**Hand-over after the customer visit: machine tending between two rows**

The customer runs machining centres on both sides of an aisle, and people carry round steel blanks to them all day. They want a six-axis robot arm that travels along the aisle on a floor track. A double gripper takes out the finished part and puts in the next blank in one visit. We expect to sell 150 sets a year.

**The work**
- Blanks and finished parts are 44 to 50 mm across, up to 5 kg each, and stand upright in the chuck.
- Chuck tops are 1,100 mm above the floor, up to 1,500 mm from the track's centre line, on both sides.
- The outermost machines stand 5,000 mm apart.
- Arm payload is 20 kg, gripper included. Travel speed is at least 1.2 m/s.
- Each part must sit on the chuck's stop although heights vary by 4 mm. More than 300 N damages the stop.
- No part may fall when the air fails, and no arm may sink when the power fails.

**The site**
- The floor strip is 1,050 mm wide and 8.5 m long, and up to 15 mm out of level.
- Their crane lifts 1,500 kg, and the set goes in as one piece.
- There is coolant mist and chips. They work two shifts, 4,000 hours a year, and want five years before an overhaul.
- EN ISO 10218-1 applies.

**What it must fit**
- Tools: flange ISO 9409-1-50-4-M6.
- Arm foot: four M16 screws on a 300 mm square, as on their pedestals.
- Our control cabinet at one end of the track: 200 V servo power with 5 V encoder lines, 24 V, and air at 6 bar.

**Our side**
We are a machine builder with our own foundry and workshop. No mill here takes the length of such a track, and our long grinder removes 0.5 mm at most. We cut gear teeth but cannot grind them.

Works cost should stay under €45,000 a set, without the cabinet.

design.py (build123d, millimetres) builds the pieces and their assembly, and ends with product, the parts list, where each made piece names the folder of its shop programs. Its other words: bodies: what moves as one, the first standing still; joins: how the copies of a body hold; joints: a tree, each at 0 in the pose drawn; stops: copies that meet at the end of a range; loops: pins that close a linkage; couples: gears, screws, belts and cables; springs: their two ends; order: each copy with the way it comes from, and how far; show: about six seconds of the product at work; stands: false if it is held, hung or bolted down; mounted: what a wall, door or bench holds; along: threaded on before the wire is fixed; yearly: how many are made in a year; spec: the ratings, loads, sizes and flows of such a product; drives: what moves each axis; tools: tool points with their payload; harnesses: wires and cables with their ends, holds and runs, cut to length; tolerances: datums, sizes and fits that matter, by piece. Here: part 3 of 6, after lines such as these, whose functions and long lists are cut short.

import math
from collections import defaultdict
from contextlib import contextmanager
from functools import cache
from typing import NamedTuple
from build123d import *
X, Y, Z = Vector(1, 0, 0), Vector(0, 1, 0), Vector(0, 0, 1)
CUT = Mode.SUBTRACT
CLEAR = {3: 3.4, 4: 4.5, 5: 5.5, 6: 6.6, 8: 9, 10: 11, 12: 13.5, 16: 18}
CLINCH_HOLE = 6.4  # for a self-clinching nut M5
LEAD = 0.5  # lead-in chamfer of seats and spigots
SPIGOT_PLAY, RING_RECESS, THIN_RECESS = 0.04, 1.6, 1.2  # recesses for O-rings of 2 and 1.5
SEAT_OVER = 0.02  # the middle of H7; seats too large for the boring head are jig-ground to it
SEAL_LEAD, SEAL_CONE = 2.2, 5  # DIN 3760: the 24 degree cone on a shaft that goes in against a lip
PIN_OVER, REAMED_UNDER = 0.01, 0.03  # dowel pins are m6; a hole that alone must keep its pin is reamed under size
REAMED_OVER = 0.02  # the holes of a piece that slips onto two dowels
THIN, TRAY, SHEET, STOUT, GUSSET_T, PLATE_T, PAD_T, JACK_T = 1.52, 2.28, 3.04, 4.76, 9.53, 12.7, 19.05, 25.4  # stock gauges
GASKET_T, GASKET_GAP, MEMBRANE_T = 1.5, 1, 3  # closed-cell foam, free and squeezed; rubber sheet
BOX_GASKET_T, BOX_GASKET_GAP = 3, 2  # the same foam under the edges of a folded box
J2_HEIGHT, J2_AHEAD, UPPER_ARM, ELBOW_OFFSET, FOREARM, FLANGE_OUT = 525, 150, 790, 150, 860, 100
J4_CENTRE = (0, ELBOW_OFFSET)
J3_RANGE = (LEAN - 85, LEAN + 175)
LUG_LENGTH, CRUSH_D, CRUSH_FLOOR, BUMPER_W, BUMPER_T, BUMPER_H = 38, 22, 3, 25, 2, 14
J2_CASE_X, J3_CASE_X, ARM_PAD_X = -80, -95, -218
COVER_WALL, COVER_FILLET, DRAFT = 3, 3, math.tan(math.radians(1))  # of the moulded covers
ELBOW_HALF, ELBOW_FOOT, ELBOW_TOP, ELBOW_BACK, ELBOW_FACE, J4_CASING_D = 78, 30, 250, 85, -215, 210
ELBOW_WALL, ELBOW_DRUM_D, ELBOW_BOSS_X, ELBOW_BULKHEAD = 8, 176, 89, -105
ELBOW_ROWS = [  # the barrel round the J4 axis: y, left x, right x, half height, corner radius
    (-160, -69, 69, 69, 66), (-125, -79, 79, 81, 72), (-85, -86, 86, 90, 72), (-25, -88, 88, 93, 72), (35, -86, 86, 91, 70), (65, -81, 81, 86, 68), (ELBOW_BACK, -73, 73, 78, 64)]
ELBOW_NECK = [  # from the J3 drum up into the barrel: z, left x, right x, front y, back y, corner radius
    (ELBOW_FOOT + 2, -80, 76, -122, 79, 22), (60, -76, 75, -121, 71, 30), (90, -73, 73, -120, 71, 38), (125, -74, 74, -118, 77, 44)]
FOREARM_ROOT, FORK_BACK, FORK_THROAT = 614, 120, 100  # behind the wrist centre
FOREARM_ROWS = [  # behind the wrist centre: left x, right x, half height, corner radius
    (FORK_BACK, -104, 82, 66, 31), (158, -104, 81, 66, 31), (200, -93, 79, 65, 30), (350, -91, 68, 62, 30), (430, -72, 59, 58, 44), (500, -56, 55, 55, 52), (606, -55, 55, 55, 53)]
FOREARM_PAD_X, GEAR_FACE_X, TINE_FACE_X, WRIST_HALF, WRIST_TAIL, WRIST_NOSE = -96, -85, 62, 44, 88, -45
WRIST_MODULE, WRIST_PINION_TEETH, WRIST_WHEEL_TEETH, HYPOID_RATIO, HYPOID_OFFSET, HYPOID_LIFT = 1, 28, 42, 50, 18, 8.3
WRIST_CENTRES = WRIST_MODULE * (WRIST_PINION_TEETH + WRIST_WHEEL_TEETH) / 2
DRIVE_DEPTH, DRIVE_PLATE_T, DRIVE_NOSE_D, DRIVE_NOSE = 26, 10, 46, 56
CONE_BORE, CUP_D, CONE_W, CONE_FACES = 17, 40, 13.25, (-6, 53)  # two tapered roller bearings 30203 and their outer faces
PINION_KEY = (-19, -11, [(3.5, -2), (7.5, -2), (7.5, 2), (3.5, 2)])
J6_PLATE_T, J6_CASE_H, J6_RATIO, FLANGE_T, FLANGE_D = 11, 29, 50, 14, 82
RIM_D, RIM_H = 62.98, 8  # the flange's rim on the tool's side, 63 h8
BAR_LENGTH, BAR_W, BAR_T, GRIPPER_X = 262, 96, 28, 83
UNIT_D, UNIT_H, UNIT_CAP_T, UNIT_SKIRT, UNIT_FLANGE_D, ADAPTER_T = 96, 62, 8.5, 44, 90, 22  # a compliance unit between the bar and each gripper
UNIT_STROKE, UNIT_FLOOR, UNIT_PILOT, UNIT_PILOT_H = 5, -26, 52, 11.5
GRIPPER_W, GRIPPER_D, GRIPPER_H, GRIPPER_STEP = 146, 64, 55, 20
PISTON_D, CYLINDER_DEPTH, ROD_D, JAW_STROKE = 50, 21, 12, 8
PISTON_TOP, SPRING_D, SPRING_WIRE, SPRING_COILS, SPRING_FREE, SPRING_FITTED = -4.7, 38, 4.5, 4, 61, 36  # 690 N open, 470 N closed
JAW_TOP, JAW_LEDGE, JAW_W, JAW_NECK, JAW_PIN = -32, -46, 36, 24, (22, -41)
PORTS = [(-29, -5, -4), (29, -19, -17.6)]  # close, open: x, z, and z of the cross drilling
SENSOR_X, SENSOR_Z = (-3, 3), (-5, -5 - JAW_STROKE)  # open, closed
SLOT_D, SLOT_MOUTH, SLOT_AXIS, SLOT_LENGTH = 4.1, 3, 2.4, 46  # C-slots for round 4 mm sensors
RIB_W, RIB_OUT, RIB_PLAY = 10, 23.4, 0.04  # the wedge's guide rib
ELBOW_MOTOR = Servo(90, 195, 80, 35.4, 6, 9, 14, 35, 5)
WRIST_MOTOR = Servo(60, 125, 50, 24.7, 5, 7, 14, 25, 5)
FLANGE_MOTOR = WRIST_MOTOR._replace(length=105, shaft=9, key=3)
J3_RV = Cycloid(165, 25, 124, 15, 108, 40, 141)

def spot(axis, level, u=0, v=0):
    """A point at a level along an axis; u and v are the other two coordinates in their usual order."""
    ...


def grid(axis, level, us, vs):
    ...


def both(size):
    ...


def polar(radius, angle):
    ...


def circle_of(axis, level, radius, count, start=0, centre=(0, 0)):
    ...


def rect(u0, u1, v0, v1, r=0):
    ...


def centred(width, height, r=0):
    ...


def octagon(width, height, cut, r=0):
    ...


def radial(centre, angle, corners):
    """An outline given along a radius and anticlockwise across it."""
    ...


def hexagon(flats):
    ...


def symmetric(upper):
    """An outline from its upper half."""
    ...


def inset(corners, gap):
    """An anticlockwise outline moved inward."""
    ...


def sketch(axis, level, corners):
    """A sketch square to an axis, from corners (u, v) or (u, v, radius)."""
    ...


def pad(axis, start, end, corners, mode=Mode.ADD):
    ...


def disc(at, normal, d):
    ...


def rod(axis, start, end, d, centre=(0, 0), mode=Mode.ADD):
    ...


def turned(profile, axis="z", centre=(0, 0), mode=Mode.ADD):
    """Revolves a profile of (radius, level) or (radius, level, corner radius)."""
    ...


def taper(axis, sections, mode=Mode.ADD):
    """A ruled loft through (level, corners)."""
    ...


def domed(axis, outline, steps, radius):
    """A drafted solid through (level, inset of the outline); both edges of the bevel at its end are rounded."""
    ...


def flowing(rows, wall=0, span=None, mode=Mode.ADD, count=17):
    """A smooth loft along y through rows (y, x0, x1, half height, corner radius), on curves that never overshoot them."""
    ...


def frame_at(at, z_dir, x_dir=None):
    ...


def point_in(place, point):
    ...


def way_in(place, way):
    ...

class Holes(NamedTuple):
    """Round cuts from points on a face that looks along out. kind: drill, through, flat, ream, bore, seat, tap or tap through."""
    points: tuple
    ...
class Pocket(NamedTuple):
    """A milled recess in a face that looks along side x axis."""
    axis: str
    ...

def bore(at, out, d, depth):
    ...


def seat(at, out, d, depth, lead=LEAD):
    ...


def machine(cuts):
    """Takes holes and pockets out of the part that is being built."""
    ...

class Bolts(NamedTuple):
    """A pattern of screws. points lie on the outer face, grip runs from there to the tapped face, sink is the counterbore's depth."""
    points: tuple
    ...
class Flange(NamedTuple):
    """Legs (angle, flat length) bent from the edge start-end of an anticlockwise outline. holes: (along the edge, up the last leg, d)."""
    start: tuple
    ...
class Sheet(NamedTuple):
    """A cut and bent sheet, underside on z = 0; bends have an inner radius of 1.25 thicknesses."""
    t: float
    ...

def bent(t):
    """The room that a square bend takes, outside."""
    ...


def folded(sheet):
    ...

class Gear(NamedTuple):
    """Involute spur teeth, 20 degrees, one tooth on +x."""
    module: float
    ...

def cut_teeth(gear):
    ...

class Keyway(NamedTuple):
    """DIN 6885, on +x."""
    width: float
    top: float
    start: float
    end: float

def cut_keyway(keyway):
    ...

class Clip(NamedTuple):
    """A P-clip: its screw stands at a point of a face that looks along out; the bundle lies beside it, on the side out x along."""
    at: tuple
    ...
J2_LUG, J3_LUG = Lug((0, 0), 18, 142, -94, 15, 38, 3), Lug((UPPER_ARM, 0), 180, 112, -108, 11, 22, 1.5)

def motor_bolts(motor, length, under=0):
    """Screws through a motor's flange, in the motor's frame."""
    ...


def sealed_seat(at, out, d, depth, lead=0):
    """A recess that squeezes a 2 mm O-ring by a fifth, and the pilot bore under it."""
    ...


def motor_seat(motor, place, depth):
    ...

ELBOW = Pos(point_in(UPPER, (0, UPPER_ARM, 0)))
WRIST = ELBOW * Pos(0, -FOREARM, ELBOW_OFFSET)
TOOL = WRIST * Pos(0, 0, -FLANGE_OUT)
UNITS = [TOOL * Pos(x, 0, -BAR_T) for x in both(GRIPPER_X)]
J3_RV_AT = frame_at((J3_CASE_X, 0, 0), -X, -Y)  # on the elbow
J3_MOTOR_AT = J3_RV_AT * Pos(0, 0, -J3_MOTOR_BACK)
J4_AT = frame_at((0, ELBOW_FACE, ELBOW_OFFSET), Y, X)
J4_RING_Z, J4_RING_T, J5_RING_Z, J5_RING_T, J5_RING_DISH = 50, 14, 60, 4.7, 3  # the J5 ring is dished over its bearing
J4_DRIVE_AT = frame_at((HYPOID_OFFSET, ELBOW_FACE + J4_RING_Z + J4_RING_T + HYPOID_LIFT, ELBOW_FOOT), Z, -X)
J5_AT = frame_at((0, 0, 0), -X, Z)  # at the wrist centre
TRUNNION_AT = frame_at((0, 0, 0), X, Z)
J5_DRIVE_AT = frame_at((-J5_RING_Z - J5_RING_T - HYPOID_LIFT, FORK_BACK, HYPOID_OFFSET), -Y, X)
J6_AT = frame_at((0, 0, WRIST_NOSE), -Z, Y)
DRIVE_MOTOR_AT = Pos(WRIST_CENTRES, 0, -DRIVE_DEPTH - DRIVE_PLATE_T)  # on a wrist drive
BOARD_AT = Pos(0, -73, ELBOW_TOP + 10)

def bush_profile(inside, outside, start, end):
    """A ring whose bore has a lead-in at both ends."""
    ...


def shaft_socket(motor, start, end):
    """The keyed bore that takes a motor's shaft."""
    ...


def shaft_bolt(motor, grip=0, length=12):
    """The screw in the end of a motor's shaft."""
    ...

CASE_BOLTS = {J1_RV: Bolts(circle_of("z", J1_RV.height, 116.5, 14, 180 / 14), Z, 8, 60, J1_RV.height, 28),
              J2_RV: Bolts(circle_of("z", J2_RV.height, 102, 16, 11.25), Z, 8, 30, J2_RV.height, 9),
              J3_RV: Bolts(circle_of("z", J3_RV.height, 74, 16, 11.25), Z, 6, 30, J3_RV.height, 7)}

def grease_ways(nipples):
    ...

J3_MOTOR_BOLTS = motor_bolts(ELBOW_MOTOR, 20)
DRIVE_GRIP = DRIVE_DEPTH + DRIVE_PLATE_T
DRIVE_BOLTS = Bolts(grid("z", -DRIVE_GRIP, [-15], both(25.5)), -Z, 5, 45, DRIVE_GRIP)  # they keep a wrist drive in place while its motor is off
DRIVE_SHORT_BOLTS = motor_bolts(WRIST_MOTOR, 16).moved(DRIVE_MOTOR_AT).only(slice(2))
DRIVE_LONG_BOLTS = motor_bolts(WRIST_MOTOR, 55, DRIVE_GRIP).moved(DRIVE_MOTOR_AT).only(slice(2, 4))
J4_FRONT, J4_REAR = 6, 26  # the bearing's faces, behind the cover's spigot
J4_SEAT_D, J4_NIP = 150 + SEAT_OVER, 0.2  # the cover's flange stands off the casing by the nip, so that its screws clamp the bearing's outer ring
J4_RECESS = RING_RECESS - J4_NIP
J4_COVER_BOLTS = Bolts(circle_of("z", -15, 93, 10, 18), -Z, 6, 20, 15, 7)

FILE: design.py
J3_COVER_BOLTS = Bolts(grid("x", ELBOW_HALF + COVER_WALL, both(69), both(69)), X, 5, 12, COVER_WALL)
J4_HOOD_BOLTS = Bolts(grid("z", ELBOW_FOOT - COVER_WALL, (-63, 68), (-176, -128)), -Z, 4, 10, COVER_WALL)
LID_BOLTS = Bolts(tuple(Vector(x, ELBOW_BACK + SHEET, ELBOW_OFFSET + z) for x, z in symmetric([(-55, 36), (0, 66), (55, 36)])), Y, 4, 10, SHEET, head="Button")
BOX_FRONT, BOX_BACK, BOX_H = -100, 62, 118
VALVE_BOX_BOLTS = Bolts(grid("z", ELBOW_TOP + BOX_GASKET_GAP + THIN, both(50), (BOX_FRONT - 12, BOX_BACK + 12)), Z, 4, 10, BOX_GASKET_GAP + THIN, head="Button")
BOX_SEAT = rect(*both(ELBOW_HALF + 4), BOX_FRONT - 20, BOX_BACK + 20, 6)  # a milled rim of the roof, under the whole box
ISLAND_BOLTS = Bolts(grid("z", ELBOW_TOP + 8, [40], (-40, 48)), Z, 5, 16, 8)
BOARD_BOLTS = Bolts(grid("z", 1.6, both(46), both(16)), Z, 3, 6, 1.6)
ELBOW_CLIPS = [Clip((-46, -105, 127), Y, X, 26), Clip((-12, -35, ELBOW_OFFSET - 5.5), Z, -Y, 8)]
SENSOR_SOCKET = frame_at((ELBOW_HALF + 4, 20, 212), X)
ELBOW_NIPPLES = [(Vector(0, -150, ELBOW_OFFSET + 78), Z, 21), (Vector(-58, 0, -90), -Z, 41)]
ELBOW_OUTLETS = [(Vector(-78, -150, ELBOW_OFFSET), -X, 21)]  # opened while greasing J4
J4_CABLE_WAY = (56, -96)
LID_OUTLINE = rect(*both(71), ELBOW_OFFSET - 76, ELBOW_OFFSET + 76, 62)
SERVICE_OPENING = inset(LID_OUTLINE, 18)
GROMMET_D, GROMMET_AT = 40, frame_at((2 - ELBOW_BOSS_X, ELBOW_CLIPS[0].centre.Y, ELBOW_CLIPS[0].centre.Z), -X)
ROOF_WAYS = {"board": (-28, -27), "air": (-33, 12), "sensors": (-33, 30)}  # through the membrane under the valve box
EQUIPMENT_TAPS = [Holes(tuple(Vector(side * ELBOW_BOSS_X, y, z) for y, z in ((45, 140), (-80, 175))), X * side, 8, 14, "tap through") for side in both(1)]  # plugged
J3_FLANGE_T, J4_SEAT_ROOM = 12, rect(-75.5, 86, -190, -106, 10)


def drive_seat(at, way_d, way_length):
    """The bore for a wrist drive's nose, which stays 1 off its floor, the way for the pinion, and the threads."""
    out, depth = way_in(at, -Z), DRIVE_NOSE + 1
    return [*sealed_seat(at.position, out, DRIVE_NOSE_D, depth), Holes((at.position - out * depth,), out, way_d, way_length),
            *DRIVE_BOLTS.moved(at).tapped(), *DRIVE_LONG_BOLTS.moved(at).tapped()]


ELBOW_CUTS = [
    *sealed_seat(J3_RV_AT.position, -X, J3_RV.spigot + SEAT_OVER, J3_RV.spigot_length + 1, LEAD), bore(J3_RV_AT.position + X * 16, -X, 100, 24), *CASE_BOLTS[J3_RV].moved(J3_RV_AT).tapped(),
    seat(J3_RV_AT.position + X * 40, -X, ELBOW_MOTOR.pilot, 24, 0),
    Pocket("x", 1, J3_MOTOR_AT.position.X + 3, centred(98, 98, 11), 3), motor_seat(ELBOW_MOTOR, J3_MOTOR_AT, 20)[0], *J3_COVER_BOLTS.only(slice(0, 4, 2)).tapped(J3_FLANGE_T),
    bore(J4_AT.position, -Y, 155, J4_RECESS), seat(J4_AT.position + Y * J4_RECESS, -Y, J4_SEAT_D, J4_REAR - J4_RECESS),
    bore(J4_AT.position + Y * J4_REAR, -Y, 134, 3), bore(J4_AT.position + Y * 29, -Y, 116, 61), seat(J4_AT.position + Y * 90, -Y, 72, 8),
    bore(J4_AT.position + Y * 98, -Y, 54, 12), *J4_COVER_BOLTS.moved(J4_AT).tapped(),
    *drive_seat(J4_DRIVE_AT, 22, 15)]
ELBOW_DRILLINGS = [*J3_COVER_BOLTS.only(slice(1, 4, 2)).tapped(), *J3_MOTOR_BOLTS.moved(J3_MOTOR_AT).tapped(), *J4_HOOD_BOLTS.tapped(), *LID_BOLTS.tapped(), *VALVE_BOX_BOLTS.tapped(), *ISLAND_BOLTS.tapped(10),
                   Holes(BOARD_BOLTS.moved(BOARD_AT).below(11.6), Z, 3, 10, "tap through"), *ELBOW_CLIPS[0].bolts.tapped(), *ELBOW_CLIPS[1].bolts.tapped(10), *grease_ways(ELBOW_NIPPLES + ELBOW_OUTLETS),
                   Holes((SENSOR_SOCKET.position,), X, 16.5, 8), *EQUIPMENT_TAPS]


def elbow_form(wall=0):
    """A barrel round the J4 axis, on a waisted neck that rises from the J3 drum, with a saddle for the valve box. With a wall: the room in them."""
    with BuildPart() as barrel:
        flowing(ELBOW_ROWS, wall, (ELBOW_BULKHEAD - 10, ELBOW_BACK - 12) if wall else None, count=13)
    with BuildPart() as form:
        add(Pos(0, *J4_CENTRE) * barrel.part)
        loft([sketch("z", z + wall, inset(rect(*sizes), wall)) for z, *sizes in ELBOW_NECK])
        waist = rect(*both(64), BOX_FRONT - 17, BOX_BACK + 17, 20)
        if wall:
            taper("z", [(ELBOW_TOP - drop, inset(waist, gap)) for drop, gap in ((60, wall), (15, wall), (10, wall + 3))])
        else:
            taper("z", [(ELBOW_TOP - 60, inset(waist, 2)), (ELBOW_TOP - 16, waist), (ELBOW_TOP - 7, BOX_SEAT), (ELBOW_TOP, BOX_SEAT)])
    return form.part


@cache
def elbow_casting():
    half, drum, socket = ELBOW_HALF, ELBOW_DRUM_D / 2, SENSOR_SOCKET.position
    with BuildPart() as room:
        add(elbow_form(ELBOW_WALL))
        pad("y", -130, ELBOW_BULKHEAD, centred(300, 600), CUT)
        rod("x", -100, -32, ELBOW_DRUM_D - 4, mode=CUT)
        rod("x", -32, half - J3_FLANGE_T, ELBOW_DRUM_D - 2 * ELBOW_WALL)
        pad("z", -drum, ELBOW_FOOT + ELBOW_WALL, rect(-half, half, -drum, ELBOW_WALL - half), CUT)
        for y in both(69):  # bosses for the J3 cover's upper screws
            rod("x", half - 22, half, 15, (y, 69), CUT)
        pad("x", half - J3_FLANGE_T, half, centred(140, 140, 48))
        pad("y", 50, ELBOW_BACK, SERVICE_OPENING)
        pad("z", 225, ELBOW_TOP, rect(-48, -14, -40, 44, 12))  # way to the valve box
        rod("x", -ELBOW_BOSS_X, -60, GROMMET_D, tuple(GROMMET_AT.position)[1:])  # the harness comes in here
        rod("x", 30, socket.X - 8, 27, tuple(socket)[1:])
        rod("z", ELBOW_FOOT, 60, 18, J4_CABLE_WAY)
        pad("z", ELBOW_OFFSET - 15.5, ELBOW_OFFSET - 5.5, [(-85, -46), (8, -46, 4), (8, -24, 4), (-85, -24)], CUT)  # shelf for the J4 clip
    with BuildPart() as elbow:
        add(elbow_form())
        turned([(0, J3_CASE_X), (drum - 2, J3_CASE_X), (drum, -34, 200), (drum - 1, half - 8, 8), (half - 1, half - 1), (0, half - 1)], "x")
        pad("z", -drum, ELBOW_FOOT, [(-61, -110), (drum, -110), (drum, 1 - half), (-30, 1 - half, 13)], CUT)  # flat behind the J4 motor's cover
        pad("x", half - J3_FLANGE_T, half, J3_COVER_FLANGE)
        for y in both(69):
            rod("x", half - 40, half - 2, 15, (y, 69))
        turned([(0, ELBOW_FACE), (J4_CASING_D / 2, ELBOW_FACE), (J4_CASING_D / 2, -192, 5), (74, -174, 24), (74, -130), (0, -130)], "y", J4_CENTRE)
        pad("z", ELBOW_FOOT, ELBOW_FOOT + 13, J4_COVER_FLANGE)  # seat of the J4 drive
        extrude([disc(p, Z, 13) for p in DRIVE_LONG_BOLTS.moved(J4_DRIVE_AT).below(DRIVE_LONG_BOLTS.grip + 2)], 18, dir=Z)
        taper("z", [(ELBOW_FOOT + 12, rect(-29, 68, -182, -102, 24)), (ELBOW_FOOT + 22, rect(-18, 58, -178, -106, 20)), (105, rect(-14, 50, -174, -108, 24))])
        for side, angle in J3_LUG.ends(J3_RANGE):  # J3's stops
            pad("x", J3_LUG.x - BUMPER_W / 2, -60, radial((0, 0), angle, J3_LUG.stop(side, 30)))
        pad("x", J3_CASE_X + 2, -60, [(-100, 33), (-70, 33), (-50, 62), (-80, 76, 8), (-116, 72, 8), (-128, 54)])  # the lower one's buttress
        pad("z", ELBOW_FOOT - 10, ELBOW_FOOT, J4_SEAT_ROOM, CUT)
        for at, out, _ in ELBOW_NIPPLES + ELBOW_OUTLETS:
            extrude(disc(at, out, 22), 12, dir=-out)
        for at, d, length in ((GROMMET_AT, GROMMET_D + 14, 36), (SENSOR_SOCKET, 39, 34)):
            extrude(disc(at.position, X, d), length, dir=way_in(at, -Z))
        add(room.part, mode=CUT)
        for taps in EQUIPMENT_TAPS:
            extrude([disc(p, X, 20) for p in taps.points], taps.depth, dir=-taps.out)
    return elbow.part


@cache
def make_elbow_housing():
    with BuildPart() as elbow:
        add(elbow_casting())
        machine(ELBOW_CUTS + ELBOW_DRILLINGS)
    return elbow.part


J3_COVER_SIDE, J3_COVER_END = centred(150, 150, 38), 182
J4_COVER_SIDE, J4_COVER_STEP, J4_COVER_END = [(-56, -182, 13), (61, -182, 13), (61, -119, 6), (77, -113, 7), (77, -79, 9), (-29, -79, 11), (-56, -110, 11)], -76, -141
J3_COVER_FLANGE, J4_COVER_FLANGE = centred(2 * ELBOW_HALF, 2 * ELBOW_HALF, 12), [(-71, -184, 8), (78, -184, 8), (78, -78, 10), (-29, -78, 12), (-71, -123, 8)]


J3_COVER_SEAM = 33
VENT_WAY = Vector(DRAFT, *polar(1, 168)).normalized()
VENT = Holes((Vector(135, -37, 37) + VENT_WAY * 37.1,), VENT_WAY, 6.2, COVER_WALL + 0.3)  # lets the sealed elbow breathe


def j3_cover_form():
    with BuildPart() as form:
        pad("x", ELBOW_HALF, ELBOW_HALF + COVER_WALL, J3_COVER_FLANGE)
        add(domed("x", J3_COVER_SIDE, ((ELBOW_HALF + COVER_WALL, 0), (J3_COVER_END - 12, 1.5), (J3_COVER_END, 11)), COVER_FILLET + COVER_WALL))
        taper("x", [(x, [(y - 2, J3_COVER_SEAM - 2), (y, J3_COVER_SEAM), (y - 2, J3_COVER_SEAM + 2)]) for x, y in ((ELBOW_HALF + COVER_WALL, -74.1), (J3_COVER_END, -72))], CUT)
    return form.part


@cache
def j3_cover_moulding():
    with BuildPart() as cover:
        add(j3_cover_form())
        add(domed("x", inset(J3_COVER_SIDE, COVER_WALL), ((ELBOW_HALF, 0), (J3_COVER_END - 13, 1.5), (J3_COVER_END - COVER_WALL, 9.5)), COVER_FILLET), mode=CUT)
        machine(J3_COVER_BOLTS.clear())
    return cover.part


@cache
def make_j3_motor_cover():
    with BuildPart() as cover:
        add(j3_cover_moulding())
        machine([VENT])
    return cover.part


@cache
def make_vent():
    with BuildPart() as vent:
        turned([(0, -1), (1.5, -1), (1.5, -10), (3, -10), (3, 0), (5.5, 0), (5.5, 4, 2), (0, 4)])
    return vent.part


def j4_cover_form():
    steps = ((ELBOW_FOOT - COVER_WALL, 0), (J4_COVER_STEP, 1.3), (J4_COVER_STEP - 2, 2.1), (J4_COVER_END + 9, 2.8), (J4_COVER_END, 9))
    with BuildPart() as form:
        pad("z", ELBOW_FOOT - COVER_WALL, ELBOW_FOOT, J4_COVER_FLANGE)
        add(domed("z", J4_COVER_SIDE, steps, COVER_FILLET + COVER_WALL))
    return form.part


@cache
def make_j4_motor_cover():
    with BuildPart() as cover:
        add(j4_cover_form())
        add(domed("z", inset(J4_COVER_SIDE, COVER_WALL), ((ELBOW_FOOT, 0), (J4_COVER_END + 10, 2.9), (J4_COVER_END + COVER_WALL, 7)), COVER_FILLET), mode=CUT)
        machine(J4_HOOD_BOLTS.clear())
    return cover.part


ELBOW_LID = Sheet(SHEET, LID_OUTLINE, LID_BOLTS.flat("y"))
REGULATOR = (45, 22)
BOX_AT = Pos(0, 0, ELBOW_TOP + BOX_H - THIN)
BOX_CLIP = Clip((-52, -66, ELBOW_TOP + BOX_H), Z, Vector(-1, -1.6, 0).normalized(), 22)
BOX_X, BOX_Y = ELBOW_HALF - bent(THIN), (BOX_FRONT + bent(THIN), BOX_BACK - bent(THIN))
BOX_LEGS, BOX_SIDE = [(-90, BOX_H - BOX_GASKET_GAP - 2 * bent(THIN)), (90, 17)], [(-90, BOX_H - BOX_GASKET_GAP - bent(THIN))]
BOX_RELIEF, BOX_SEAM = 0.8, 0.2  # front and back lap the sides' edges; these seams and the reliefs over them are filled with sealer before painting
BOX_U, BOX_V = BOX_X - BOX_RELIEF, (BOX_Y[0] + BOX_RELIEF, BOX_Y[1] - BOX_RELIEF)
BOX_FOOT_HOLES = [(BOX_U + x, 12 - 1.25 * THIN, CLEAR[4]) for x in both(50)]
VALVE_BOX = Sheet(THIN, rect(-BOX_X, BOX_X, *BOX_Y), [(*BOX_CLIP.at[:2], CLINCH_HOLE)], [rect(8, REGULATOR[0] + 19, -38, REGULATOR[1] + 19, 12)], flanges=[
    *(Flange((-u, y), (u, y), BOX_LEGS, BOX_FOOT_HOLES, BOX_RELIEF + bent(THIN)) for u, y in zip((BOX_U, -BOX_U), BOX_Y)),
    *(Flange((x, a), (x, b), BOX_SIDE, wider=BOX_RELIEF + bent(THIN) - THIN - BOX_SEAM) for x, (a, b) in ((BOX_X, BOX_V), (-BOX_X, BOX_V[::-1])))])


@cache
def make_elbow_lid():
    return folded(ELBOW_LID)


@cache
def make_valve_box():
    return folded(VALVE_BOX)


VALVE_OUTLETS, OUTLET_BLOCK = grid("z", ELBOW_TOP + 126, (32, 44), (-20, -8)), rect(25, 51, -27, -1, 5)
VALVE_SOCKET, AIR_INLET = (14, -18, ELBOW_TOP + 66), (4, 14, ELBOW_TOP + 40)
EXHAUST = Bolts((Vector(20, 9, ELBOW_TOP + BOX_H + 6),), Z, 5, 4, 0)  # both valves and the regulator blow off here, outside the box


@cache
def make_valve_island():
    with BuildPart() as island:
        pad("z", ELBOW_TOP, ELBOW_TOP + 8, rect(14, 66, -48, 56, 3))
        pad("z", ELBOW_TOP + 8, ELBOW_TOP + 85, rect(14, 66, -32, 40, 3))
        turned([(0, ELBOW_TOP + 85), (16, ELBOW_TOP + 85), (16, ELBOW_TOP + 146, 5), (0, ELBOW_TOP + 146)], centre=REGULATOR)
        rod("x", AIR_INLET[0], REGULATOR[0], 14, AIR_INLET[1:])
        pad("z", ELBOW_TOP + 85, ELBOW_TOP + BOX_H + MEMBRANE_T + 1, OUTLET_BLOCK)
        for outlet in VALVE_OUTLETS:
            rod("z", ELBOW_TOP + 85, outlet.Z, 10.5, (outlet.X, outlet.Y))
        extrude(disc(EXHAUST.points[0], Z, 12), 45, dir=-Z)
        machine(ISLAND_BOLTS.clear() + EXHAUST.tapped())
    return island.part


@cache
def make_silencer():
    with BuildPart() as silencer:
        turned([(1.2, -4), (2.5, -4), (2.5, 0), (4, 0), (4, 20, 2), (0, 20), (0, 17), (1.2, 17)])
    return silencer.part


SENSOR_PLUG_END = 50


@cache
def make_sensor_socket():
    with BuildPart() as socket:
        turned([(0, -14), (8, -14), (8, 0), (6, 0), (6, 14), (0, 14)])
        pad("z", 0, 4, hexagon(20))
    return socket.part


@cache
def make_sensor_plug():
    with BuildPart() as plug:
        turned([(0, 14), (6, 14), (6, 6), (10, 6), (10, 18), (9, 18), (11, 22), (11, 42), (7, SENSOR_PLUG_END), (0, SENSOR_PLUG_END)])
    return plug.part


BOARD_W, BOARD_D, BOARD_T = 102, 42, 1.6


@cache
def make_valve_board():
    with BuildPart() as board:
        pad("z", 0, BOARD_T, centred(BOARD_W, BOARD_D))
        machine([Holes(BOARD_BOLTS.points, Z, 3.2, BOARD_T)])
    return board.part


@cache
def make_standoff():
    with BuildPart() as standoff:
        pad("z", -10, 0, hexagon(5.5))
        rod("z", -16, -10, 3)
        rod("z", -7, 0, 3, mode=CUT)
    return standoff.part


# ================================================================ J4 (z = 0 on the casing's face, z into the casing)
FOREARM_BOLTS = Bolts(circle_of("y", FOREARM_ROOT - 12, 65, 8, 22.5), -Y, 6, 20, 12)
J4_HUB_BOLTS = Bolts(circle_of("z", J4_REAR + 12, 43, 8, 22.5), Z, 6, 16, 12.1, 6.5)
J4_RING_BOLTS = Bolts(circle_of("z", 8, 30.5, 8), Z, 5, 16, 8)
J4_COVER_PROFILE = [(56, -15), (100, -15), (J4_CASING_D / 2, -10), (J4_CASING_D / 2, -J4_NIP), (74.98, -J4_NIP), (74.98, J4_FRONT - LEAD), (74.5, J4_FRONT), (67, J4_FRONT), (65, 0), (65, -13), (56, -13)]
J4_SHAFT_PROFILE = [(23, -34), (47.5, -34), (47.98, -33.5), (47.98, -31), (73, -31), (73, -17), (55, -17), (55, J4_FRONT - 3), (53.8, J4_FRONT), (50, J4_FRONT),
                    *((r, J4_REAR + z) for r, z in ((50, -0.6), (49.5, -0.1), (30.5, -0.1), (30, -0.6), (30, -5), (21, -5))), (21, -32)]
J4_HUB_PROFILE = [*((r, J4_REAR + z) for r, z in ((21, -4), (29.5, -4), (29.98, -3.5), (29.98, 0), (56, 0), (56, 12), (36, 12))),
                  (36, J4_RING_Z), (25, J4_RING_Z), (25, 113 - SEAL_CONE), (25 - SEAL_LEAD, 113), (22, 113), (21, 111)]
J4_SHAFT_CUTS = FOREARM_BOLTS.moved((ELBOW * J4_AT).inverse() * WRIST).tapped(14) + J4_HUB_BOLTS.tapped()
J4_HUB_CUTS = J4_HUB_BOLTS.clear(end=12) + J4_RING_BOLTS.moved(Pos(0, 0, J4_RING_Z)).tapped()


@cache
def make_j4_bearing_cover():
    with BuildPart() as cover:
        turned(J4_COVER_PROFILE)
        machine(J4_COVER_BOLTS.clear())
    return cover.part


@cache
def make_j4_shaft():
    with BuildPart() as shaft:
        turned(J4_SHAFT_PROFILE)
        machine(J4_SHAFT_CUTS)
    return shaft.part


@cache
def make_j4_hub():
    with BuildPart() as hub:
        turned(J4_HUB_PROFILE)
        machine(J4_HUB_CUTS)
    return hub.part


@cache
def make_j4_ring_gear():
    with BuildPart() as ring:
        turned([(25, 0), (50, 0), (50, J4_RING_T), (37, J4_RING_T), (36, 8), (25, 8)])
        machine(J4_RING_BOLTS.clear())
    return ring.part


# ================================================================ wrist drive, the same for J4 and J5 (z along the hypoid pinion, z = 0 on its seat)
# The bearings stand back to back on a ledge of the housing, and the pinion's nut draws both against it. At the rated 65 N m the mesh
# gives 3.1 kN of thrust and 1.2 kN across; at the allowed load of 44 N m and 15 rpm of the joint, the front bearing lasts 6600 h.
DRIVE_OUTLINE = [(-25, -30, 12), (WRIST_CENTRES + 30, -30, 5), (WRIST_CENTRES + 30, 30, 5), (-25, 30, 12)]
DRIVE_DOWELS = (Vector(19, 25, -DRIVE_DEPTH), Vector(60, -15, -DRIVE_DEPTH))  # they set the spur pair's centres
GEAR_ROOM_TOP, CUP_LEDGE = -10, (CONE_FACES[0] + CONE_W, CONE_FACES[1] - CONE_W)
DRIVE_HOUSING_CUTS = [
    seat((0, 0, DRIVE_NOSE), Z, CUP_D, DRIVE_NOSE - CUP_LEDGE[1]), bore((0, 0, CUP_LEDGE[1]), Z, 34, CUP_LEDGE[1] - CUP_LEDGE[0] + 1),
    bore((0, 0, -DRIVE_DEPTH), -Z, 46, DRIVE_DEPTH + GEAR_ROOM_TOP), bore((WRIST_CENTRES, 0, -DRIVE_DEPTH), -Z, 33, DRIVE_DEPTH + GEAR_ROOM_TOP), bore((WRIST_CENTRES, 0, GEAR_ROOM_TOP), -Z, 24, 5),
    seat((0, 0, GEAR_ROOM_TOP), -Z, CUP_D, CUP_LEDGE[0] - GEAR_ROOM_TOP, 0), Holes(DRIVE_DOWELS, -Z, 5, 9, "ream"),
    *DRIVE_BOLTS.clear(DRIVE_PLATE_T), *DRIVE_LONG_BOLTS.clear(WRIST_MOTOR.flange + DRIVE_PLATE_T)]
MOTOR_PLATE_CUTS = [
    bore(DRIVE_MOTOR_AT.position, -Z, WRIST_MOTOR.pilot + 4, THIN_RECESS), seat(DRIVE_MOTOR_AT.position + Z * THIN_RECESS, -Z, WRIST_MOTOR.pilot, 2.3, 0.2),
    bore((WRIST_CENTRES, 0, -DRIVE_DEPTH), Z, 33, 7), bore((0, 0, -DRIVE_DEPTH), Z, 22, 4),
    Holes(tuple(p - Z * DRIVE_PLATE_T for p in DRIVE_DOWELS), -Z, 5 + REAMED_OVER, DRIVE_PLATE_T, "ream"), *DRIVE_SHORT_BOLTS.tapped(DRIVE_PLATE_T),
    *DRIVE_BOLTS.clear(end=DRIVE_PLATE_T), *DRIVE_LONG_BOLTS.clear(WRIST_MOTOR.flange, WRIST_MOTOR.flange + DRIVE_PLATE_T)]
SPUR_WHEEL = Gear(WRIST_MODULE, WRIST_WHEEL_TEETH, -22, -12)
SPUR_WHEEL_PROFILE = [(6.3, -22), (SPUR_WHEEL.tip, -22), (SPUR_WHEEL.tip, -12), (12, -12), (12, -6.5), (11.5, -6), (6.3, -6), (6, -6.3), (6, -21.7)]
SPUR_WHEEL_KEYWAY = Keyway(4, 7.8, -22, -6)
MOTOR_PINION = Gear(WRIST_MODULE, WRIST_PINION_TEETH, 12, WRIST_MOTOR.reach + 0.3)
# The pinion slides onto the keyed shaft by hand, and a screw in the shaft's end clamps it against the shoulder.
MOTOR_PINION_PROFILE = [(7.3, 7), (12, 7), (12, 12), (MOTOR_PINION.tip, 12), (MOTOR_PINION.tip, MOTOR_PINION.end), (7.3, MOTOR_PINION.end), (7.01, MOTOR_PINION.end - 0.3), (7.01, 7.3)]
END_WASHER_T = 1.5
MOTOR_PINION_BOLT = shaft_bolt(WRIST_MOTOR, 0.3 + END_WASHER_T)._replace(head="Button")
MOTOR_PINION_KEYWAY = Keyway(WRIST_MOTOR.key, 9.3, 7, MOTOR_PINION.end)
INNER_SPACER_PROFILE = bush_profile(CONE_BORE + 0.2, 23, *CUP_LEDGE)  # faced on assembly to the bearings' preload


@cache
def make_drive_housing():
    with BuildPart() as housing:
        pad("z", -DRIVE_DEPTH, 0, DRIVE_OUTLINE)
        rod("z", 0, DRIVE_NOSE, DRIVE_NOSE_D - SPIGOT_PLAY)
        machine(DRIVE_HOUSING_CUTS)
    return housing.part


@cache
def make_motor_plate():
    with BuildPart() as plate:
        pad("z", -DRIVE_DEPTH - DRIVE_PLATE_T, -DRIVE_DEPTH, DRIVE_OUTLINE)
        machine(MOTOR_PLATE_CUTS)
    return plate.part


@cache
def make_spur_wheel():
    with BuildPart() as wheel:
        turned(SPUR_WHEEL_PROFILE)
        cut_teeth(SPUR_WHEEL)
        cut_keyway(SPUR_WHEEL_KEYWAY)
    return wheel.part


@cache
def make_motor_pinion():
    with BuildPart() as pinion:
        turned(MOTOR_PINION_PROFILE)
        cut_teeth(MOTOR_PINION)
        cut_keyway(MOTOR_PINION_KEYWAY)
    return pinion.part


@cache
def make_inner_spacer():
    with BuildPart() as spacer:
        turned(INNER_SPACER_PROFILE)
    return spacer.part


@cache
def make_hypoid_pinion():
    back, front = CONE_FACES
    with BuildPart() as pinion:
        turned([(0, -28.5), (5, -28.5), (5, -20), (6, -20), (6, back + 0.5), (CONE_BORE / 2, back + 0.5), (CONE_BORE / 2, front), (11.5, front), (11.5, front + 3),
                (8, front + 3, 1.6), (8, 73), (7, 87), (0, 87)])
        pad("z", *PINION_KEY, CUT)
    return pinion.part


# ================================================================ forearm and fork (origin at the wrist centre)
FORK_BOLTS = Bolts(grid("y", FORK_THROAT, (-26, 0, 26), both(57)), -Y, 6, 25, FORK_BACK - FORK_THROAT, 7)
FORK_DOWELS = grid("y", FORK_BACK, [-62], both(57))
HATCH_BOLTS = Bolts(grid("x", FOREARM_PAD_X - SHEET, (205, 280, 356), both(38)), -X, 4, 10, SHEET, head="Button")
HATCH_OUTLINE, HATCH_OPENING = rect(196, 365, -45, 45, 9), rect(208, 350, -30, 30, 12)
FOREARM_CLIP, SLEEVE_CLIP = Clip((5.5, 332, 12), -X, Y, 8), Clip((0, 350, 69), Z, -Y, 22)
FOREARM_CUTS = [seat((0, FOREARM_ROOT, 0), Y, 96, 4), *FORK_BOLTS.tapped(), Holes(FORK_DOWELS, -Y, 6, 9, "ream")]
FOREARM_DRILLINGS = [*FOREARM_BOLTS.clear(), *HATCH_BOLTS.tapped(14), *FOREARM_CLIP.bolts.tapped(), *SLEEVE_CLIP.bolts.tapped(13)]


@cache
def forearm_casting():
    with BuildPart() as forearm:
        flowing(FOREARM_ROWS, count=26)
        turned([(0, FOREARM_ROOT), (73, FOREARM_ROOT), (73, FOREARM_ROOT - 12), (58, FOREARM_ROOT - 12), (57, FOREARM_ROOT - 22), (0, FOREARM_ROOT - 22)], "y")
        flowing(FOREARM_ROWS, 6, (FORK_BACK + 20, FOREARM_ROOT - 18), CUT, 24)
        rod("y", FOREARM_ROOT - 24, FOREARM_ROOT, 84, mode=CUT)
        pad("y", FORK_BACK, FORK_BACK + DRIVE_GRIP + 2, rect(-99.2, 75, -50.5, 50.5, 15), CUT)
        pad("x", FOREARM_PAD_X, FOREARM_PAD_X + 11, inset(HATCH_OUTLINE, -1))  # seat of the hatch
        pad("x", FOREARM_PAD_X, -75, HATCH_OPENING, CUT)
        pad("x", FOREARM_CLIP.at[0], 68, rect(327, 337, -6, 26, 4))  # post for the harness clip
        rod("z", 61, SLEEVE_CLIP.at[2], 22, SLEEVE_CLIP.at[:2])  # boss for the tool lines' clip
    return forearm.part


@cache
def make_forearm():
    with BuildPart() as forearm:
        add(forearm_casting())
        machine(FOREARM_CUTS + FOREARM_DRILLINGS)
    return forearm.part


FOREARM_HATCH = Sheet(SHEET, HATCH_OUTLINE, HATCH_BOLTS.flat("x"))


@cache
def make_forearm_hatch():
    return folded(FOREARM_HATCH)


GEAR_TINE = symmetric([(FORK_THROAT + 4, 64), (-28, 64, 14), (-64, 28, 14)])
CABLE_TINE = symmetric([(FORK_THROAT + 4, 56), (-44, 41, 40)])
GEAR_COVER_OUTLINE, GEAR_COVER_T, GEAR_COVER_BEVEL = symmetric([(58, 60.5, 12), (-26.5, 60.5, 12), (-60.5, 26.5, 12)]), 13, 9.5
GEAR_COVER_BOLTS = Bolts(tuple(Vector(GEAR_FACE_X - GEAR_COVER_T, y, z) for y, z in symmetric([(51, 40), (26, 54), (-24, 54), (-54, 24)])), -X, 4, 12, GEAR_COVER_T, 8.5)

SCALLOPS = Holes(GEAR_COVER_BOLTS.points, -X, 12.5, GEAR_COVER_BOLTS.sink, "bore")  # the screws' pockets break out through the bevel
GEAR_COVER_CUTS = [SCALLOPS, *GEAR_COVER_BOLTS.clear(GEAR_COVER_BOLTS.sink)]
RING_GROOVE = rect(37.5, 52, -J5_RING_Z, J5_RING_DISH + 1 - J5_RING_Z)  # for the dished ring gear
DOWEL_SLIP, DOWEL_SLOT = 6.02, 9  # the fork has a hole for one dowel and a slot for the other
TINE_COVER_X, TINE_COVER_BEVEL, TINE_ROOT = 87, 3, 92
TINE_COVER_SIDE, TINE_ROOM = symmetric([(TINE_ROOT - GASKET_GAP, 54.5), (-44, 41, 40)]), symmetric([(86, 30, 7), (-40, 38, 35)])
TINE_COVER_BOLTS = Bolts(tuple(Vector(TINE_COVER_X, y, z) for y, z in symmetric([(80, 45), (36, 41)])), X, 4, 20, TINE_COVER_X - TINE_FACE_X, 13)
TINE_COVER_CUTS = [Pocket("x", -1, TINE_FACE_X, TINE_ROOM, TINE_COVER_X - TINE_FACE_X - COVER_WALL), Pocket("x", -1, TINE_FACE_X, rect(74, 100, -9, 9, 7), 14), *TINE_COVER_BOLTS.clear()]
FORK_CLIP = Clip((82, 108, 16), X, Vector(0, -1, -0.5).normalized(), 16)
TINE_CLIP = Clip((TINE_FACE_X, 76, 11), X, -Y, 6)
FORK_PLUGS = [(Vector(-70, 0, 64), Z, 13), (Vector(-70, 0, -64), -Z, 13)]
FORK_CUTS = [
    bore((GEAR_FACE_X, 0, 0), -X, 104, -GEAR_FACE_X - J5_RING_Z), seat((-J5_RING_Z, 0, 0), -X, 65, 7), seat((-53, 0, 0), -X, 62, 5.5), bore((-47.5, 0, 0), -X, 54, 2), *GEAR_COVER_BOLTS.tapped(),
    seat((TINE_FACE_X, 0, 0), X, 65, 9), bore((53, 0, 0), X, 60, 7.5),
    *drive_seat(J5_DRIVE_AT, 18, 20),
    Holes((Vector(69, FORK_BACK, 0),), Y, 13, 28), Holes(FORK_DOWELS[:1], Y, DOWEL_SLIP, 9, "ream"),
    Pocket("y", 1, FORK_BACK, radial((FORK_DOWELS[1].X, FORK_DOWELS[1].Z), 0, centred(DOWEL_SLIP, DOWEL_SLOT, 2.5)), 9)]
FORK_DRILLINGS = [*FORK_BOLTS.clear(), *TINE_COVER_BOLTS.tapped(), *FORK_CLIP.bolts.tapped(), *TINE_CLIP.bolts.tapped(), *(Holes((at,), out, 8, length, "tap through") for at, out, length in FORK_PLUGS)]


@cache
def fork_casting():
    _, left, right, half, radius = FOREARM_ROWS[0]
    back = rect(left, right, -half, half, radius)
    with BuildPart() as fork:
        taper("y", [(FORK_BACK, back), (FORK_THROAT, back), (82, rect(left + 8, right, 3 - half, half - 3, radius))])
        pad("z", -70, 70, rect(-WRIST_HALF - 2, WRIST_HALF + 2, 0, FORK_THROAT, 6), CUT)
        pad("z", -70, 70, rect(TINE_FACE_X, 90, 0, TINE_ROOT), CUT)
        for z in both(32):  # room for the tool flange's rim at the ends of J5
            pad("y", FORK_THROAT, FORK_THROAT + 3.5, rect(-24, 24, z - 7, z + 7, 5), CUT)
        taper("x", [(-WRIST_HALF - 2, GEAR_TINE), (-77, GEAR_TINE), (GEAR_FACE_X, inset(GEAR_TINE, 3))])
        pad("x", WRIST_HALF + 2, TINE_FACE_X, CABLE_TINE)
        taper("y", [(y, rect(x, -62, HYPOID_OFFSET - r, HYPOID_OFFSET + r, 17)) for y, x, r in ((FORK_THROAT, left + 1, 32), (59, left + 4, 28))])  # round the pinion's bearings
    return fork.part


@cache
def make_wrist_fork():
    with BuildPart() as fork:
        add(fork_casting())
        machine(FORK_CUTS + FORK_DRILLINGS)
        turned(RING_GROOVE, "x", mode=CUT)
    return fork.part


@cache
def make_gear_cover():
    with BuildPart() as cover:
        pad("x", GEAR_FACE_X - GEAR_COVER_T, GEAR_FACE_X, GEAR_COVER_OUTLINE)
        chamfer(cover.faces().sort_by(Axis.X)[0].edges(), GEAR_COVER_BEVEL)
        machine(GEAR_COVER_CUTS)
    return cover.part


@cache
def make_tine_cover():
    with BuildPart() as cover:
        pad("x", TINE_FACE_X, TINE_COVER_X, TINE_COVER_SIDE)
        chamfer(cover.faces().sort_by(Axis.X)[-1].edges(), TINE_COVER_BEVEL)
        machine(TINE_COVER_CUTS)
    return cover.part


# ================================================================ gaskets and seals of elbow and forearm
def gasket(outline, holes, opening):
    return Sheet(GASKET_T, outline, holes, [opening])


GASKETS = {
    "J3 cover gasket": gasket(J3_COVER_FLANGE, J3_COVER_BOLTS.flat("x"), inset(J3_COVER_SIDE, COVER_WALL)),
    "J4 cover gasket": gasket(J4_COVER_FLANGE, J4_HOOD_BOLTS.flat(), inset(J4_COVER_SIDE, COVER_WALL)),
    "Lid gasket": gasket(ELBOW_LID.corners, ELBOW_LID.holes, SERVICE_OPENING),
    "Hatch gasket": gasket(FOREARM_HATCH.corners, FOREARM_HATCH.holes, HATCH_OPENING),
    "Tine gasket": gasket(TINE_COVER_SIDE, TINE_COVER_BOLTS.flat("x"), TINE_ROOM),
    "Tine end gasket": Sheet(GASKET_T, symmetric([(81.5, 16), (TINE_FACE_X + GASKET_T, 16), (TINE_FACE_X + GASKET_T, 9), (76, 9)])),
    "Elbow membrane": Sheet(MEMBRANE_T, rect(-58, -4, -49, 54, 8), [(*way, 6) for way in ROOF_WAYS.values()]),
    "Valve box seal": Sheet(MEMBRANE_T, inset(VALVE_BOX.windows[0], -8), [(*REGULATOR, 31), (*EXHAUST.flat()[0][:2], 11.4)], [inset(OUTLET_BLOCK, 0.5)]),
    "Valve box gasket": Sheet(BOX_GASKET_T, BOX_SEAT, VALVE_BOX_BOLTS.flat(), [rect(*both(ELBOW_HALF - 7), BOX_FRONT + 2, BOX_BACK - 2, 4)])}


@cache
def make_gasket(name):
    return folded(GASKETS[name])


@cache
def make_grommet():
    r, bore = GROMMET_D / 2 + 1, ELBOW_CLIPS[0].d / 2
    with BuildPart() as grommet:
        turned([(bore, -8), (r - 2, -8), (r, -6), (r, 0), (r + 4, 0), (r + 4, 3, 2), (bore + 2, 3), (bore, 0)])
    return grommet.part


# ================================================================ wrist
STUB_PILOT, STUB_LEAD, J5_SHIM = 3, 0.3, 0.5  # the shim is chosen on assembly to preload both J5 bearings
STUB_END = WRIST_HALF - STUB_PILOT
J5_PILOT, TRUNNION_PILOT = 46, 50  # the shaft's pilot passes the seal's lip, which then rides up a cone
J5_CIRCLE = circle_of("z", J5_RING_Z + 6, 17, 10)
J5_DOWELS = Holes(J5_CIRCLE[::5], Z, 8, J5_RING_Z + 6 - STUB_END, "ream")  # they carry the torque from the ring gear through the shaft into the housing
J5_BOLTS = Bolts(J5_CIRCLE[1:5] + J5_CIRCLE[6:], Z, 5, 30, J5_DOWELS.depth, 3.5)
J5_DRIVE_SLOT = (9, 8.06)
TRUNNION_BOLTS = Bolts(circle_of("z", 64, 20, 4, 45), Z, 4, 25, 64 - STUB_END, 4)
TIE_MOUNT_AT, TIE_SADDLE = Pos(0, 20.5, 64) * Rot(0, 0, 190), (9, 0, 4.5)  # on the trunnion
TIE_BOLT = Bolts((Vector(0, 0, 2),), Z, 4, 8, 2, head="Button").moved(TIE_MOUNT_AT)
TRUNNION_CUTS = TRUNNION_BOLTS.clear() + TIE_BOLT.tapped()
J5_SHAFT_PROFILE = [(6, STUB_END), (J5_PILOT / 2 - STUB_LEAD, STUB_END), (J5_PILOT / 2, STUB_END + STUB_LEAD), (J5_PILOT / 2, WRIST_HALF), (25, WRIST_HALF + SEAL_CONE),
                    (25, 59.5), (24.5, J5_RING_Z), (9.98, J5_RING_Z), (9.98, 63.5), (9.5, 64), (6, 64)]
TRUNNION_PROFILE = [(15, STUB_END), (TRUNNION_PILOT / 2 - STUB_LEAD, STUB_END), (TRUNNION_PILOT / 2, STUB_END + STUB_LEAD), (TRUNNION_PILOT / 2, 60 + J5_SHIM),
                    (27.5, 60 + J5_SHIM), (27.5, 64), (15.5, 64), (14.5, 63), (14.5, STUB_END + LEAD)]
J6_DOWELS = grid("z", 0, both(38.5), [0])
J6_MOTOR_BOLTS = motor_bolts(FLANGE_MOTOR, 16)
J6_PLATE_BOLTS = Bolts(grid("z", J6_PLATE_T, both(36.5), both(36.5)), Z, 5, 16, J6_PLATE_T, 5.5)
J6_CASE_BOLTS = Bolts(circle_of("z", J6_PLATE_T + J6_CASE_H, 36, 8, 22.5), Z, 4, 30, J6_CASE_H, 6)
FLANGE_BOLTS = Bolts(circle_of("z", 0, 24, 8, 22.5), -Z, 4, 16, FLANGE_T, 5)
BAR_BOLTS = Bolts(circle_of("z", -BAR_T, 25, 4, 45), -Z, 6, 30, BAR_T, 7)  # ISO 9409-1-50-4-M6
FLANGE_DOWEL = (Vector(25, 0, 0),)
WRIST_CLIP = Clip((22, -WRIST_HALF, 8), -Y, spot("y", 0, *polar(1, 114)), 16)  # holds the tool lines between J5 and J6
WRIST_SIDE = centred(2 * WRIST_HALF, 2 * WRIST_HALF, 7)
WRIST_CUTS = [
    *(seat((side * WRIST_HALF, 0, 0), X * side, d + SEAT_OVER, STUB_PILOT, STUB_LEAD) for side, d in ((-1, J5_PILOT), (1, TRUNNION_PILOT))), bore((STUB_END, 0, 0), X, 29, 6.5),
    *J5_BOLTS.moved(J5_AT).tapped(9), Holes(tuple(point_in(J5_AT, p - Z * J5_DOWELS.depth) for p in J5_DOWELS.points), -X, J5_DOWELS.d, 9, "ream"),
    *TRUNNION_BOLTS.moved(TRUNNION_AT).tapped(6), *J6_PLATE_BOLTS.moved(J6_AT).tapped(), Holes(tuple(point_in(J6_AT, p) for p in J6_DOWELS), -Z, 5, 9, "ream")]
WRIST_DRILLINGS = WRIST_CLIP.bolts.tapped(10)
J6_PLATE_CUTS = [seat((0, 0, 0), -Z, FLANGE_MOTOR.pilot, J6_PLATE_T), Holes(J6_DOWELS, -Z, 5 + REAMED_OVER, J6_PLATE_T, "ream"),
                 *J6_MOTOR_BOLTS.tapped(J6_PLATE_T), *J6_PLATE_BOLTS.clear(), *J6_CASE_BOLTS.tapped(J6_PLATE_T)]
FLANGE_PROFILE = [(16.25, 0), (RIM_D / 2 - LEAD, 0), (RIM_D / 2, LEAD), (RIM_D / 2, RIM_H), (FLANGE_D / 2 - 1, RIM_H), (FLANGE_D / 2, RIM_H + 1),
                  (FLANGE_D / 2, FLANGE_T), (16.25, FLANGE_T), (15.75, FLANGE_T - LEAD), (15.75, LEAD)]
FLANGE_CUTS = [*FLANGE_BOLTS.clear(), *BAR_BOLTS.tapped(FLANGE_T), Holes(FLANGE_DOWEL, -Z, 6, 9, "ream")]


@cache
def wrist_casting():
    with BuildPart() as housing:
        pad("z", WRIST_NOSE, WRIST_TAIL, WRIST_SIDE)
        taper("z", [(WRIST_NOSE, centred(92, 92, 7)), (-5, centred(92, 92, 10)), (32, centred(89, 88.5, 20)), (WRIST_TAIL - 6, centred(82, 80, 26)), (WRIST_TAIL, centred(72, 70, 22))], Mode.INTERSECT)
        taper("z", [(WRIST_NOSE, rect(-32, 35, -33, 33, 7)), (-30, rect(-32, 35, -35, 35, 8)), (25, rect(-32, 35, -36, 36, 16)), (WRIST_TAIL - 7, rect(-32, 33, -33, 33, 21))], CUT)
    return housing.part


@cache
def make_wrist_housing():
    with BuildPart() as housing:
        add(wrist_casting())
        machine(WRIST_CUTS + WRIST_DRILLINGS)
    return housing.part


J5_SHAFT_CUTS = [*J5_BOLTS.clear(6), J5_DOWELS._replace(points=tuple(p - Z * 6 for p in J5_DOWELS.points), depth=J5_RING_Z - STUB_END)]


@cache
def make_j5_shaft():
    with BuildPart() as shaft:
        turned(J5_SHAFT_PROFILE)
        machine(J5_SHAFT_CUTS)
    return shaft.part


@cache
def make_j5_trunnion():
    with BuildPart() as trunnion:
        turned(TRUNNION_PROFILE)
        machine(TRUNNION_CUTS)
    return trunnion.part


@cache
def make_tie_mount():
    x, _, top = TIE_SADDLE
    with BuildPart() as mount:
        pad("z", 0, 2, rect(-4.5, x + 4, -4.5, 4.5, 2))
        pad("z", 0, top, rect(x - 4, x + 4, -4.5, 4.5, 2))
        pad("y", -4.5, 4.5, rect(x - 2, x + 2, 1.5, 3), CUT)
        rod("z", 0, 2, CLEAR[4], mode=CUT)
    return mount.part


@cache
def make_j5_ring_gear():
    with BuildPart() as ring:
        turned([(r, J5_RING_Z + z) for r, z in ((10, 0), (27.5, 0), (27.5, 0.7), (38.5, 0.7), (39, -J5_RING_DISH), (50, -J5_RING_DISH), (50, J5_RING_T), (37, J5_RING_T), (35, 6), (10, 6))])
        machine(J5_BOLTS.clear(end=6))
        for p in J5_DOWELS.points:  # its bore centres it, so the dowels drive it through radial slots
            pad("z", J5_RING_Z, p.Z, radial((p.X, p.Y), 0, centred(*J5_DRIVE_SLOT, 3.5)), CUT)
    return ring.part


@cache
def make_j6_plate():
    with BuildPart() as plate:
        pad("z", 0, J6_PLATE_T, WRIST_SIDE)
        machine(J6_PLATE_CUTS)
    return plate.part


def j6_output_profile(play=0):
    r, end = 29 + play, J6_PLATE_T + J6_CASE_H + 1
    return [(0, 13 - play), (r, 13 - play), (r, 27 - play), (r + 2, 27 - play), (r + 2, 33 + play), (r, 33 + play), (r, end), (15.75, end), (15.75, end + 4), (0, end + 4)]


@cache
def make_j6_reducer_case():
    with BuildPart() as case:
        rod("z", J6_PLATE_T, J6_PLATE_T + J6_CASE_H, FLANGE_D)
        rod("z", 7, J6_PLATE_T, FLANGE_MOTOR.pilot)
        rod("z", 7, 13, 44, mode=CUT)
        turned(j6_output_profile(0.05), mode=CUT)
        machine(J6_CASE_BOLTS.clear())
    return case.part


J6_OUTPUT_BOLTS = FLANGE_BOLTS.moved((WRIST * J6_AT).inverse() * TOOL)
GENERATOR_BOLT = shaft_bolt(FLANGE_MOTOR, 2, 6)  # the wave generator slides onto the keyed shaft by hand, and this screw keeps it there


@cache
def make_j6_flexspline():
    with BuildPart() as output:
        turned(j6_output_profile())
        rod("z", 13, 26.5, 42.2, mode=CUT)
        rod("z", 26.5, 32, 18, mode=CUT)
        machine(J6_OUTPUT_BOLTS.tapped())
    return output.part


@cache
def make_j6_wave_generator():
    with BuildPart() as generator:
        turned([(0, 7), (10, 7), (10, 15), (21, 15), (21, 24), (20, 25), (8, 25), (8, 27), (0, 27)])
        shaft_socket(FLANGE_MOTOR, 7, FLANGE_MOTOR.reach)
        machine(GENERATOR_BOLT.clear())
    return generator.part


@cache
def make_tool_flange():
    with BuildPart() as flange:
        turned(FLANGE_PROFILE)
        machine(FLANGE_CUTS)
    return flange.part


# ================================================================ double gripper
ADAPTER_BOLTS = Bolts(circle_of("z", 0, 36, 4, 45), -Z, 6, 25, ADAPTER_T, 7)
UNIT_BOLTS = Bolts(circle_of("z", BAR_T, 39.5, 4, 45), Z, 6, 45, BAR_T + UNIT_CAP_T, 6.5)
BAR_OUTLINE = octagon(BAR_LENGTH, BAR_W, 24, 12)
BAR_CLIP = Clip((-16, -BAR_W / 2, -19), -Y, -Z, 16)
BAR_PILOT, BAR_PILOT_H = 31.46, 5
BAR_SLOT = Pocket("z", 1, 0, radial((FLANGE_DOWEL[0].X, 0), 0, centred(DOWEL_SLOT, DOWEL_SLIP, 2.5)), 9)  # its pilot centres the bar, so the dowel only clocks it
BAR_CUTS = [*BAR_BOLTS.clear(), BAR_SLOT, *(cut for at in UNITS for cut in UNIT_BOLTS.moved(TOOL.inverse() * at).clear(end=BAR_T)),
            *(seat((x, 0, -BAR_T), -Z, UNIT_PILOT, UNIT_PILOT_H + 0.5) for x in both(GRIPPER_X)), *BAR_CLIP.bolts.tapped()]
HOUSING_BOLTS = Bolts(grid("z", -GRIPPER_H, both(36), both(24)), -Z, 5, 70, GRIPPER_H, 5.5)  # long enough to let the spring go slack before they come free
HOUSING_DOWELS = (Vector(38, 10, 0), Vector(-38, -10, 0))
ADAPTER_OUTLINE, ADAPTER_PILOT, ADAPTER_PILOT_H = octagon(100, 70, 16, 3), 46 - SPIGOT_PLAY, 13
ADAPTER_CUTS = [bore((0, 0, 0), -Z, SPRING_D + 1, PISTON_TOP + SPRING_FITTED), *HOUSING_BOLTS.tapped(ADAPTER_T), *ADAPTER_BOLTS.clear(), Holes(HOUSING_DOWELS, -Z, 5 + REAMED_OVER, 9, "ream"),
                Pocket("z", 1, ADAPTER_T, rect(-10, 10, -44, SLOT_AXIS + SLOT_D / 2 + 0.2 - GRIPPER_D / 2, 5), ADAPTER_T + 0.5)]  # the sensors slide out through this notch


@cache
def make_gripper_bar():
    with BuildPart() as bar:
        pad("z", -BAR_T, 0, BAR_OUTLINE)
        rod("z", 0, BAR_PILOT_H, BAR_PILOT)
        machine(BAR_CUTS)
    return bar.part


@cache
def make_gripper_adapter():
    """Also the cap of the gripper's cylinder, and the seat of its spring."""
    with BuildPart() as adapter:
        pad("z", 0, ADAPTER_T, ADAPTER_OUTLINE)
        rod("z", ADAPTER_T, ADAPTER_T + ADAPTER_PILOT_H, ADAPTER_PILOT)
        machine(ADAPTER_CUTS)
    return adapter.part


# Air and spring close the jaws together; the valves grip when their coils are dead, and without air the spring alone keeps the work.
GRIPPER_OUTLINE = symmetric([(GRIPPER_W / 2, 24, 2), (56, GRIPPER_D / 2, 3), (-56, GRIPPER_D / 2, 3), (-GRIPPER_W / 2, 24, 2)])
GRIPPER_SHOULDER, GRIPPER_BEVEL, WEDGE_TOP, GUIDE_WALL = 49, 4, -27, (GRIPPER_D - JAW_W) / 2
GRIPPER_NIPPLES = [(p, Y, GUIDE_WALL if p.X else GRIPPER_D / 2 - RIB_OUT) for p in grid("y", GRIPPER_D / 2, (-46, 0, 46), [(JAW_TOP + JAW_LEDGE) / 2])]  # for both guides and the wedge
HOLDER_T, HOLDER_OUTLINE = 11, rect(-29, 29, 0.5 - GRIPPER_STEP, -2, 1)
HOLDER_BOLTS = Bolts(grid("x", GRIPPER_SHOULDER + HOLDER_T, both(17), [-11]), X, 4, 12, HOLDER_T, 5)
HOLDER_CUTS = [*HOLDER_BOLTS.clear(), Holes((Vector(GRIPPER_SHOULDER + HOLDER_T, 0, -11),), X, 8.1, HOLDER_T)]
GRIPPER_CUTS = [
    bore((0, 0, 0), Z, PISTON_D + 3.6, THIN_RECESS), seat((0, 0, -THIN_RECESS), Z, PISTON_D, CYLINDER_DEPTH - THIN_RECESS, 0.3),
    seat((0, 0, -CYLINDER_DEPTH), Z, 18, 3, 0), seat((0, 0, -CYLINDER_DEPTH - 3), Z, ROD_D + 0.3, 4, 0),
    *HOUSING_BOLTS.clear(), *(Pocket("z", 1, 0, rect(x - 14, x + 14, -44, 44, 10), GRIPPER_STEP) for x in both(GRIPPER_SHOULDER + 14)), Holes(HOUSING_DOWELS, Z, 5 - REAMED_UNDER / 2, 9, "ream"),
    Pocket("z", -1, -GRIPPER_H, centred(GRIPPER_W + 40, JAW_NECK, 10), GRIPPER_H + JAW_TOP), Pocket("z", -1, JAW_TOP, centred(68, 16, 5), WEDGE_TOP - JAW_TOP),
    *(Pocket("z", -1, -GRIPPER_H, rect(*both(RIB_W / 2), *sorted((side * 4, side * (RIB_OUT + 2.6))), 2.5), GRIPPER_H + WEDGE_TOP) for side in both(1)),
    *(Pocket("y", -1, -GRIPPER_D / 2, rect(x - SLOT_MOUTH / 2, x + SLOT_MOUTH / 2, -SLOT_LENGTH, 3, 1.3), SLOT_AXIS) for x in SENSOR_X)]
SENSOR_BORES = Holes(grid("z", 0, SENSOR_X, [SLOT_AXIS - GRIPPER_D / 2]), Z, SLOT_D, SLOT_LENGTH - 8, "drill")
PORT_MOUTHS = tuple(Vector(x, -GRIPPER_D / 2, z) for x, z, _ in PORTS)
PORT_PLUGS = [(Vector(side * GRIPPER_SHOULDER, 0, z), X * side) for side, (_, _, z) in zip(both(1), PORTS)]
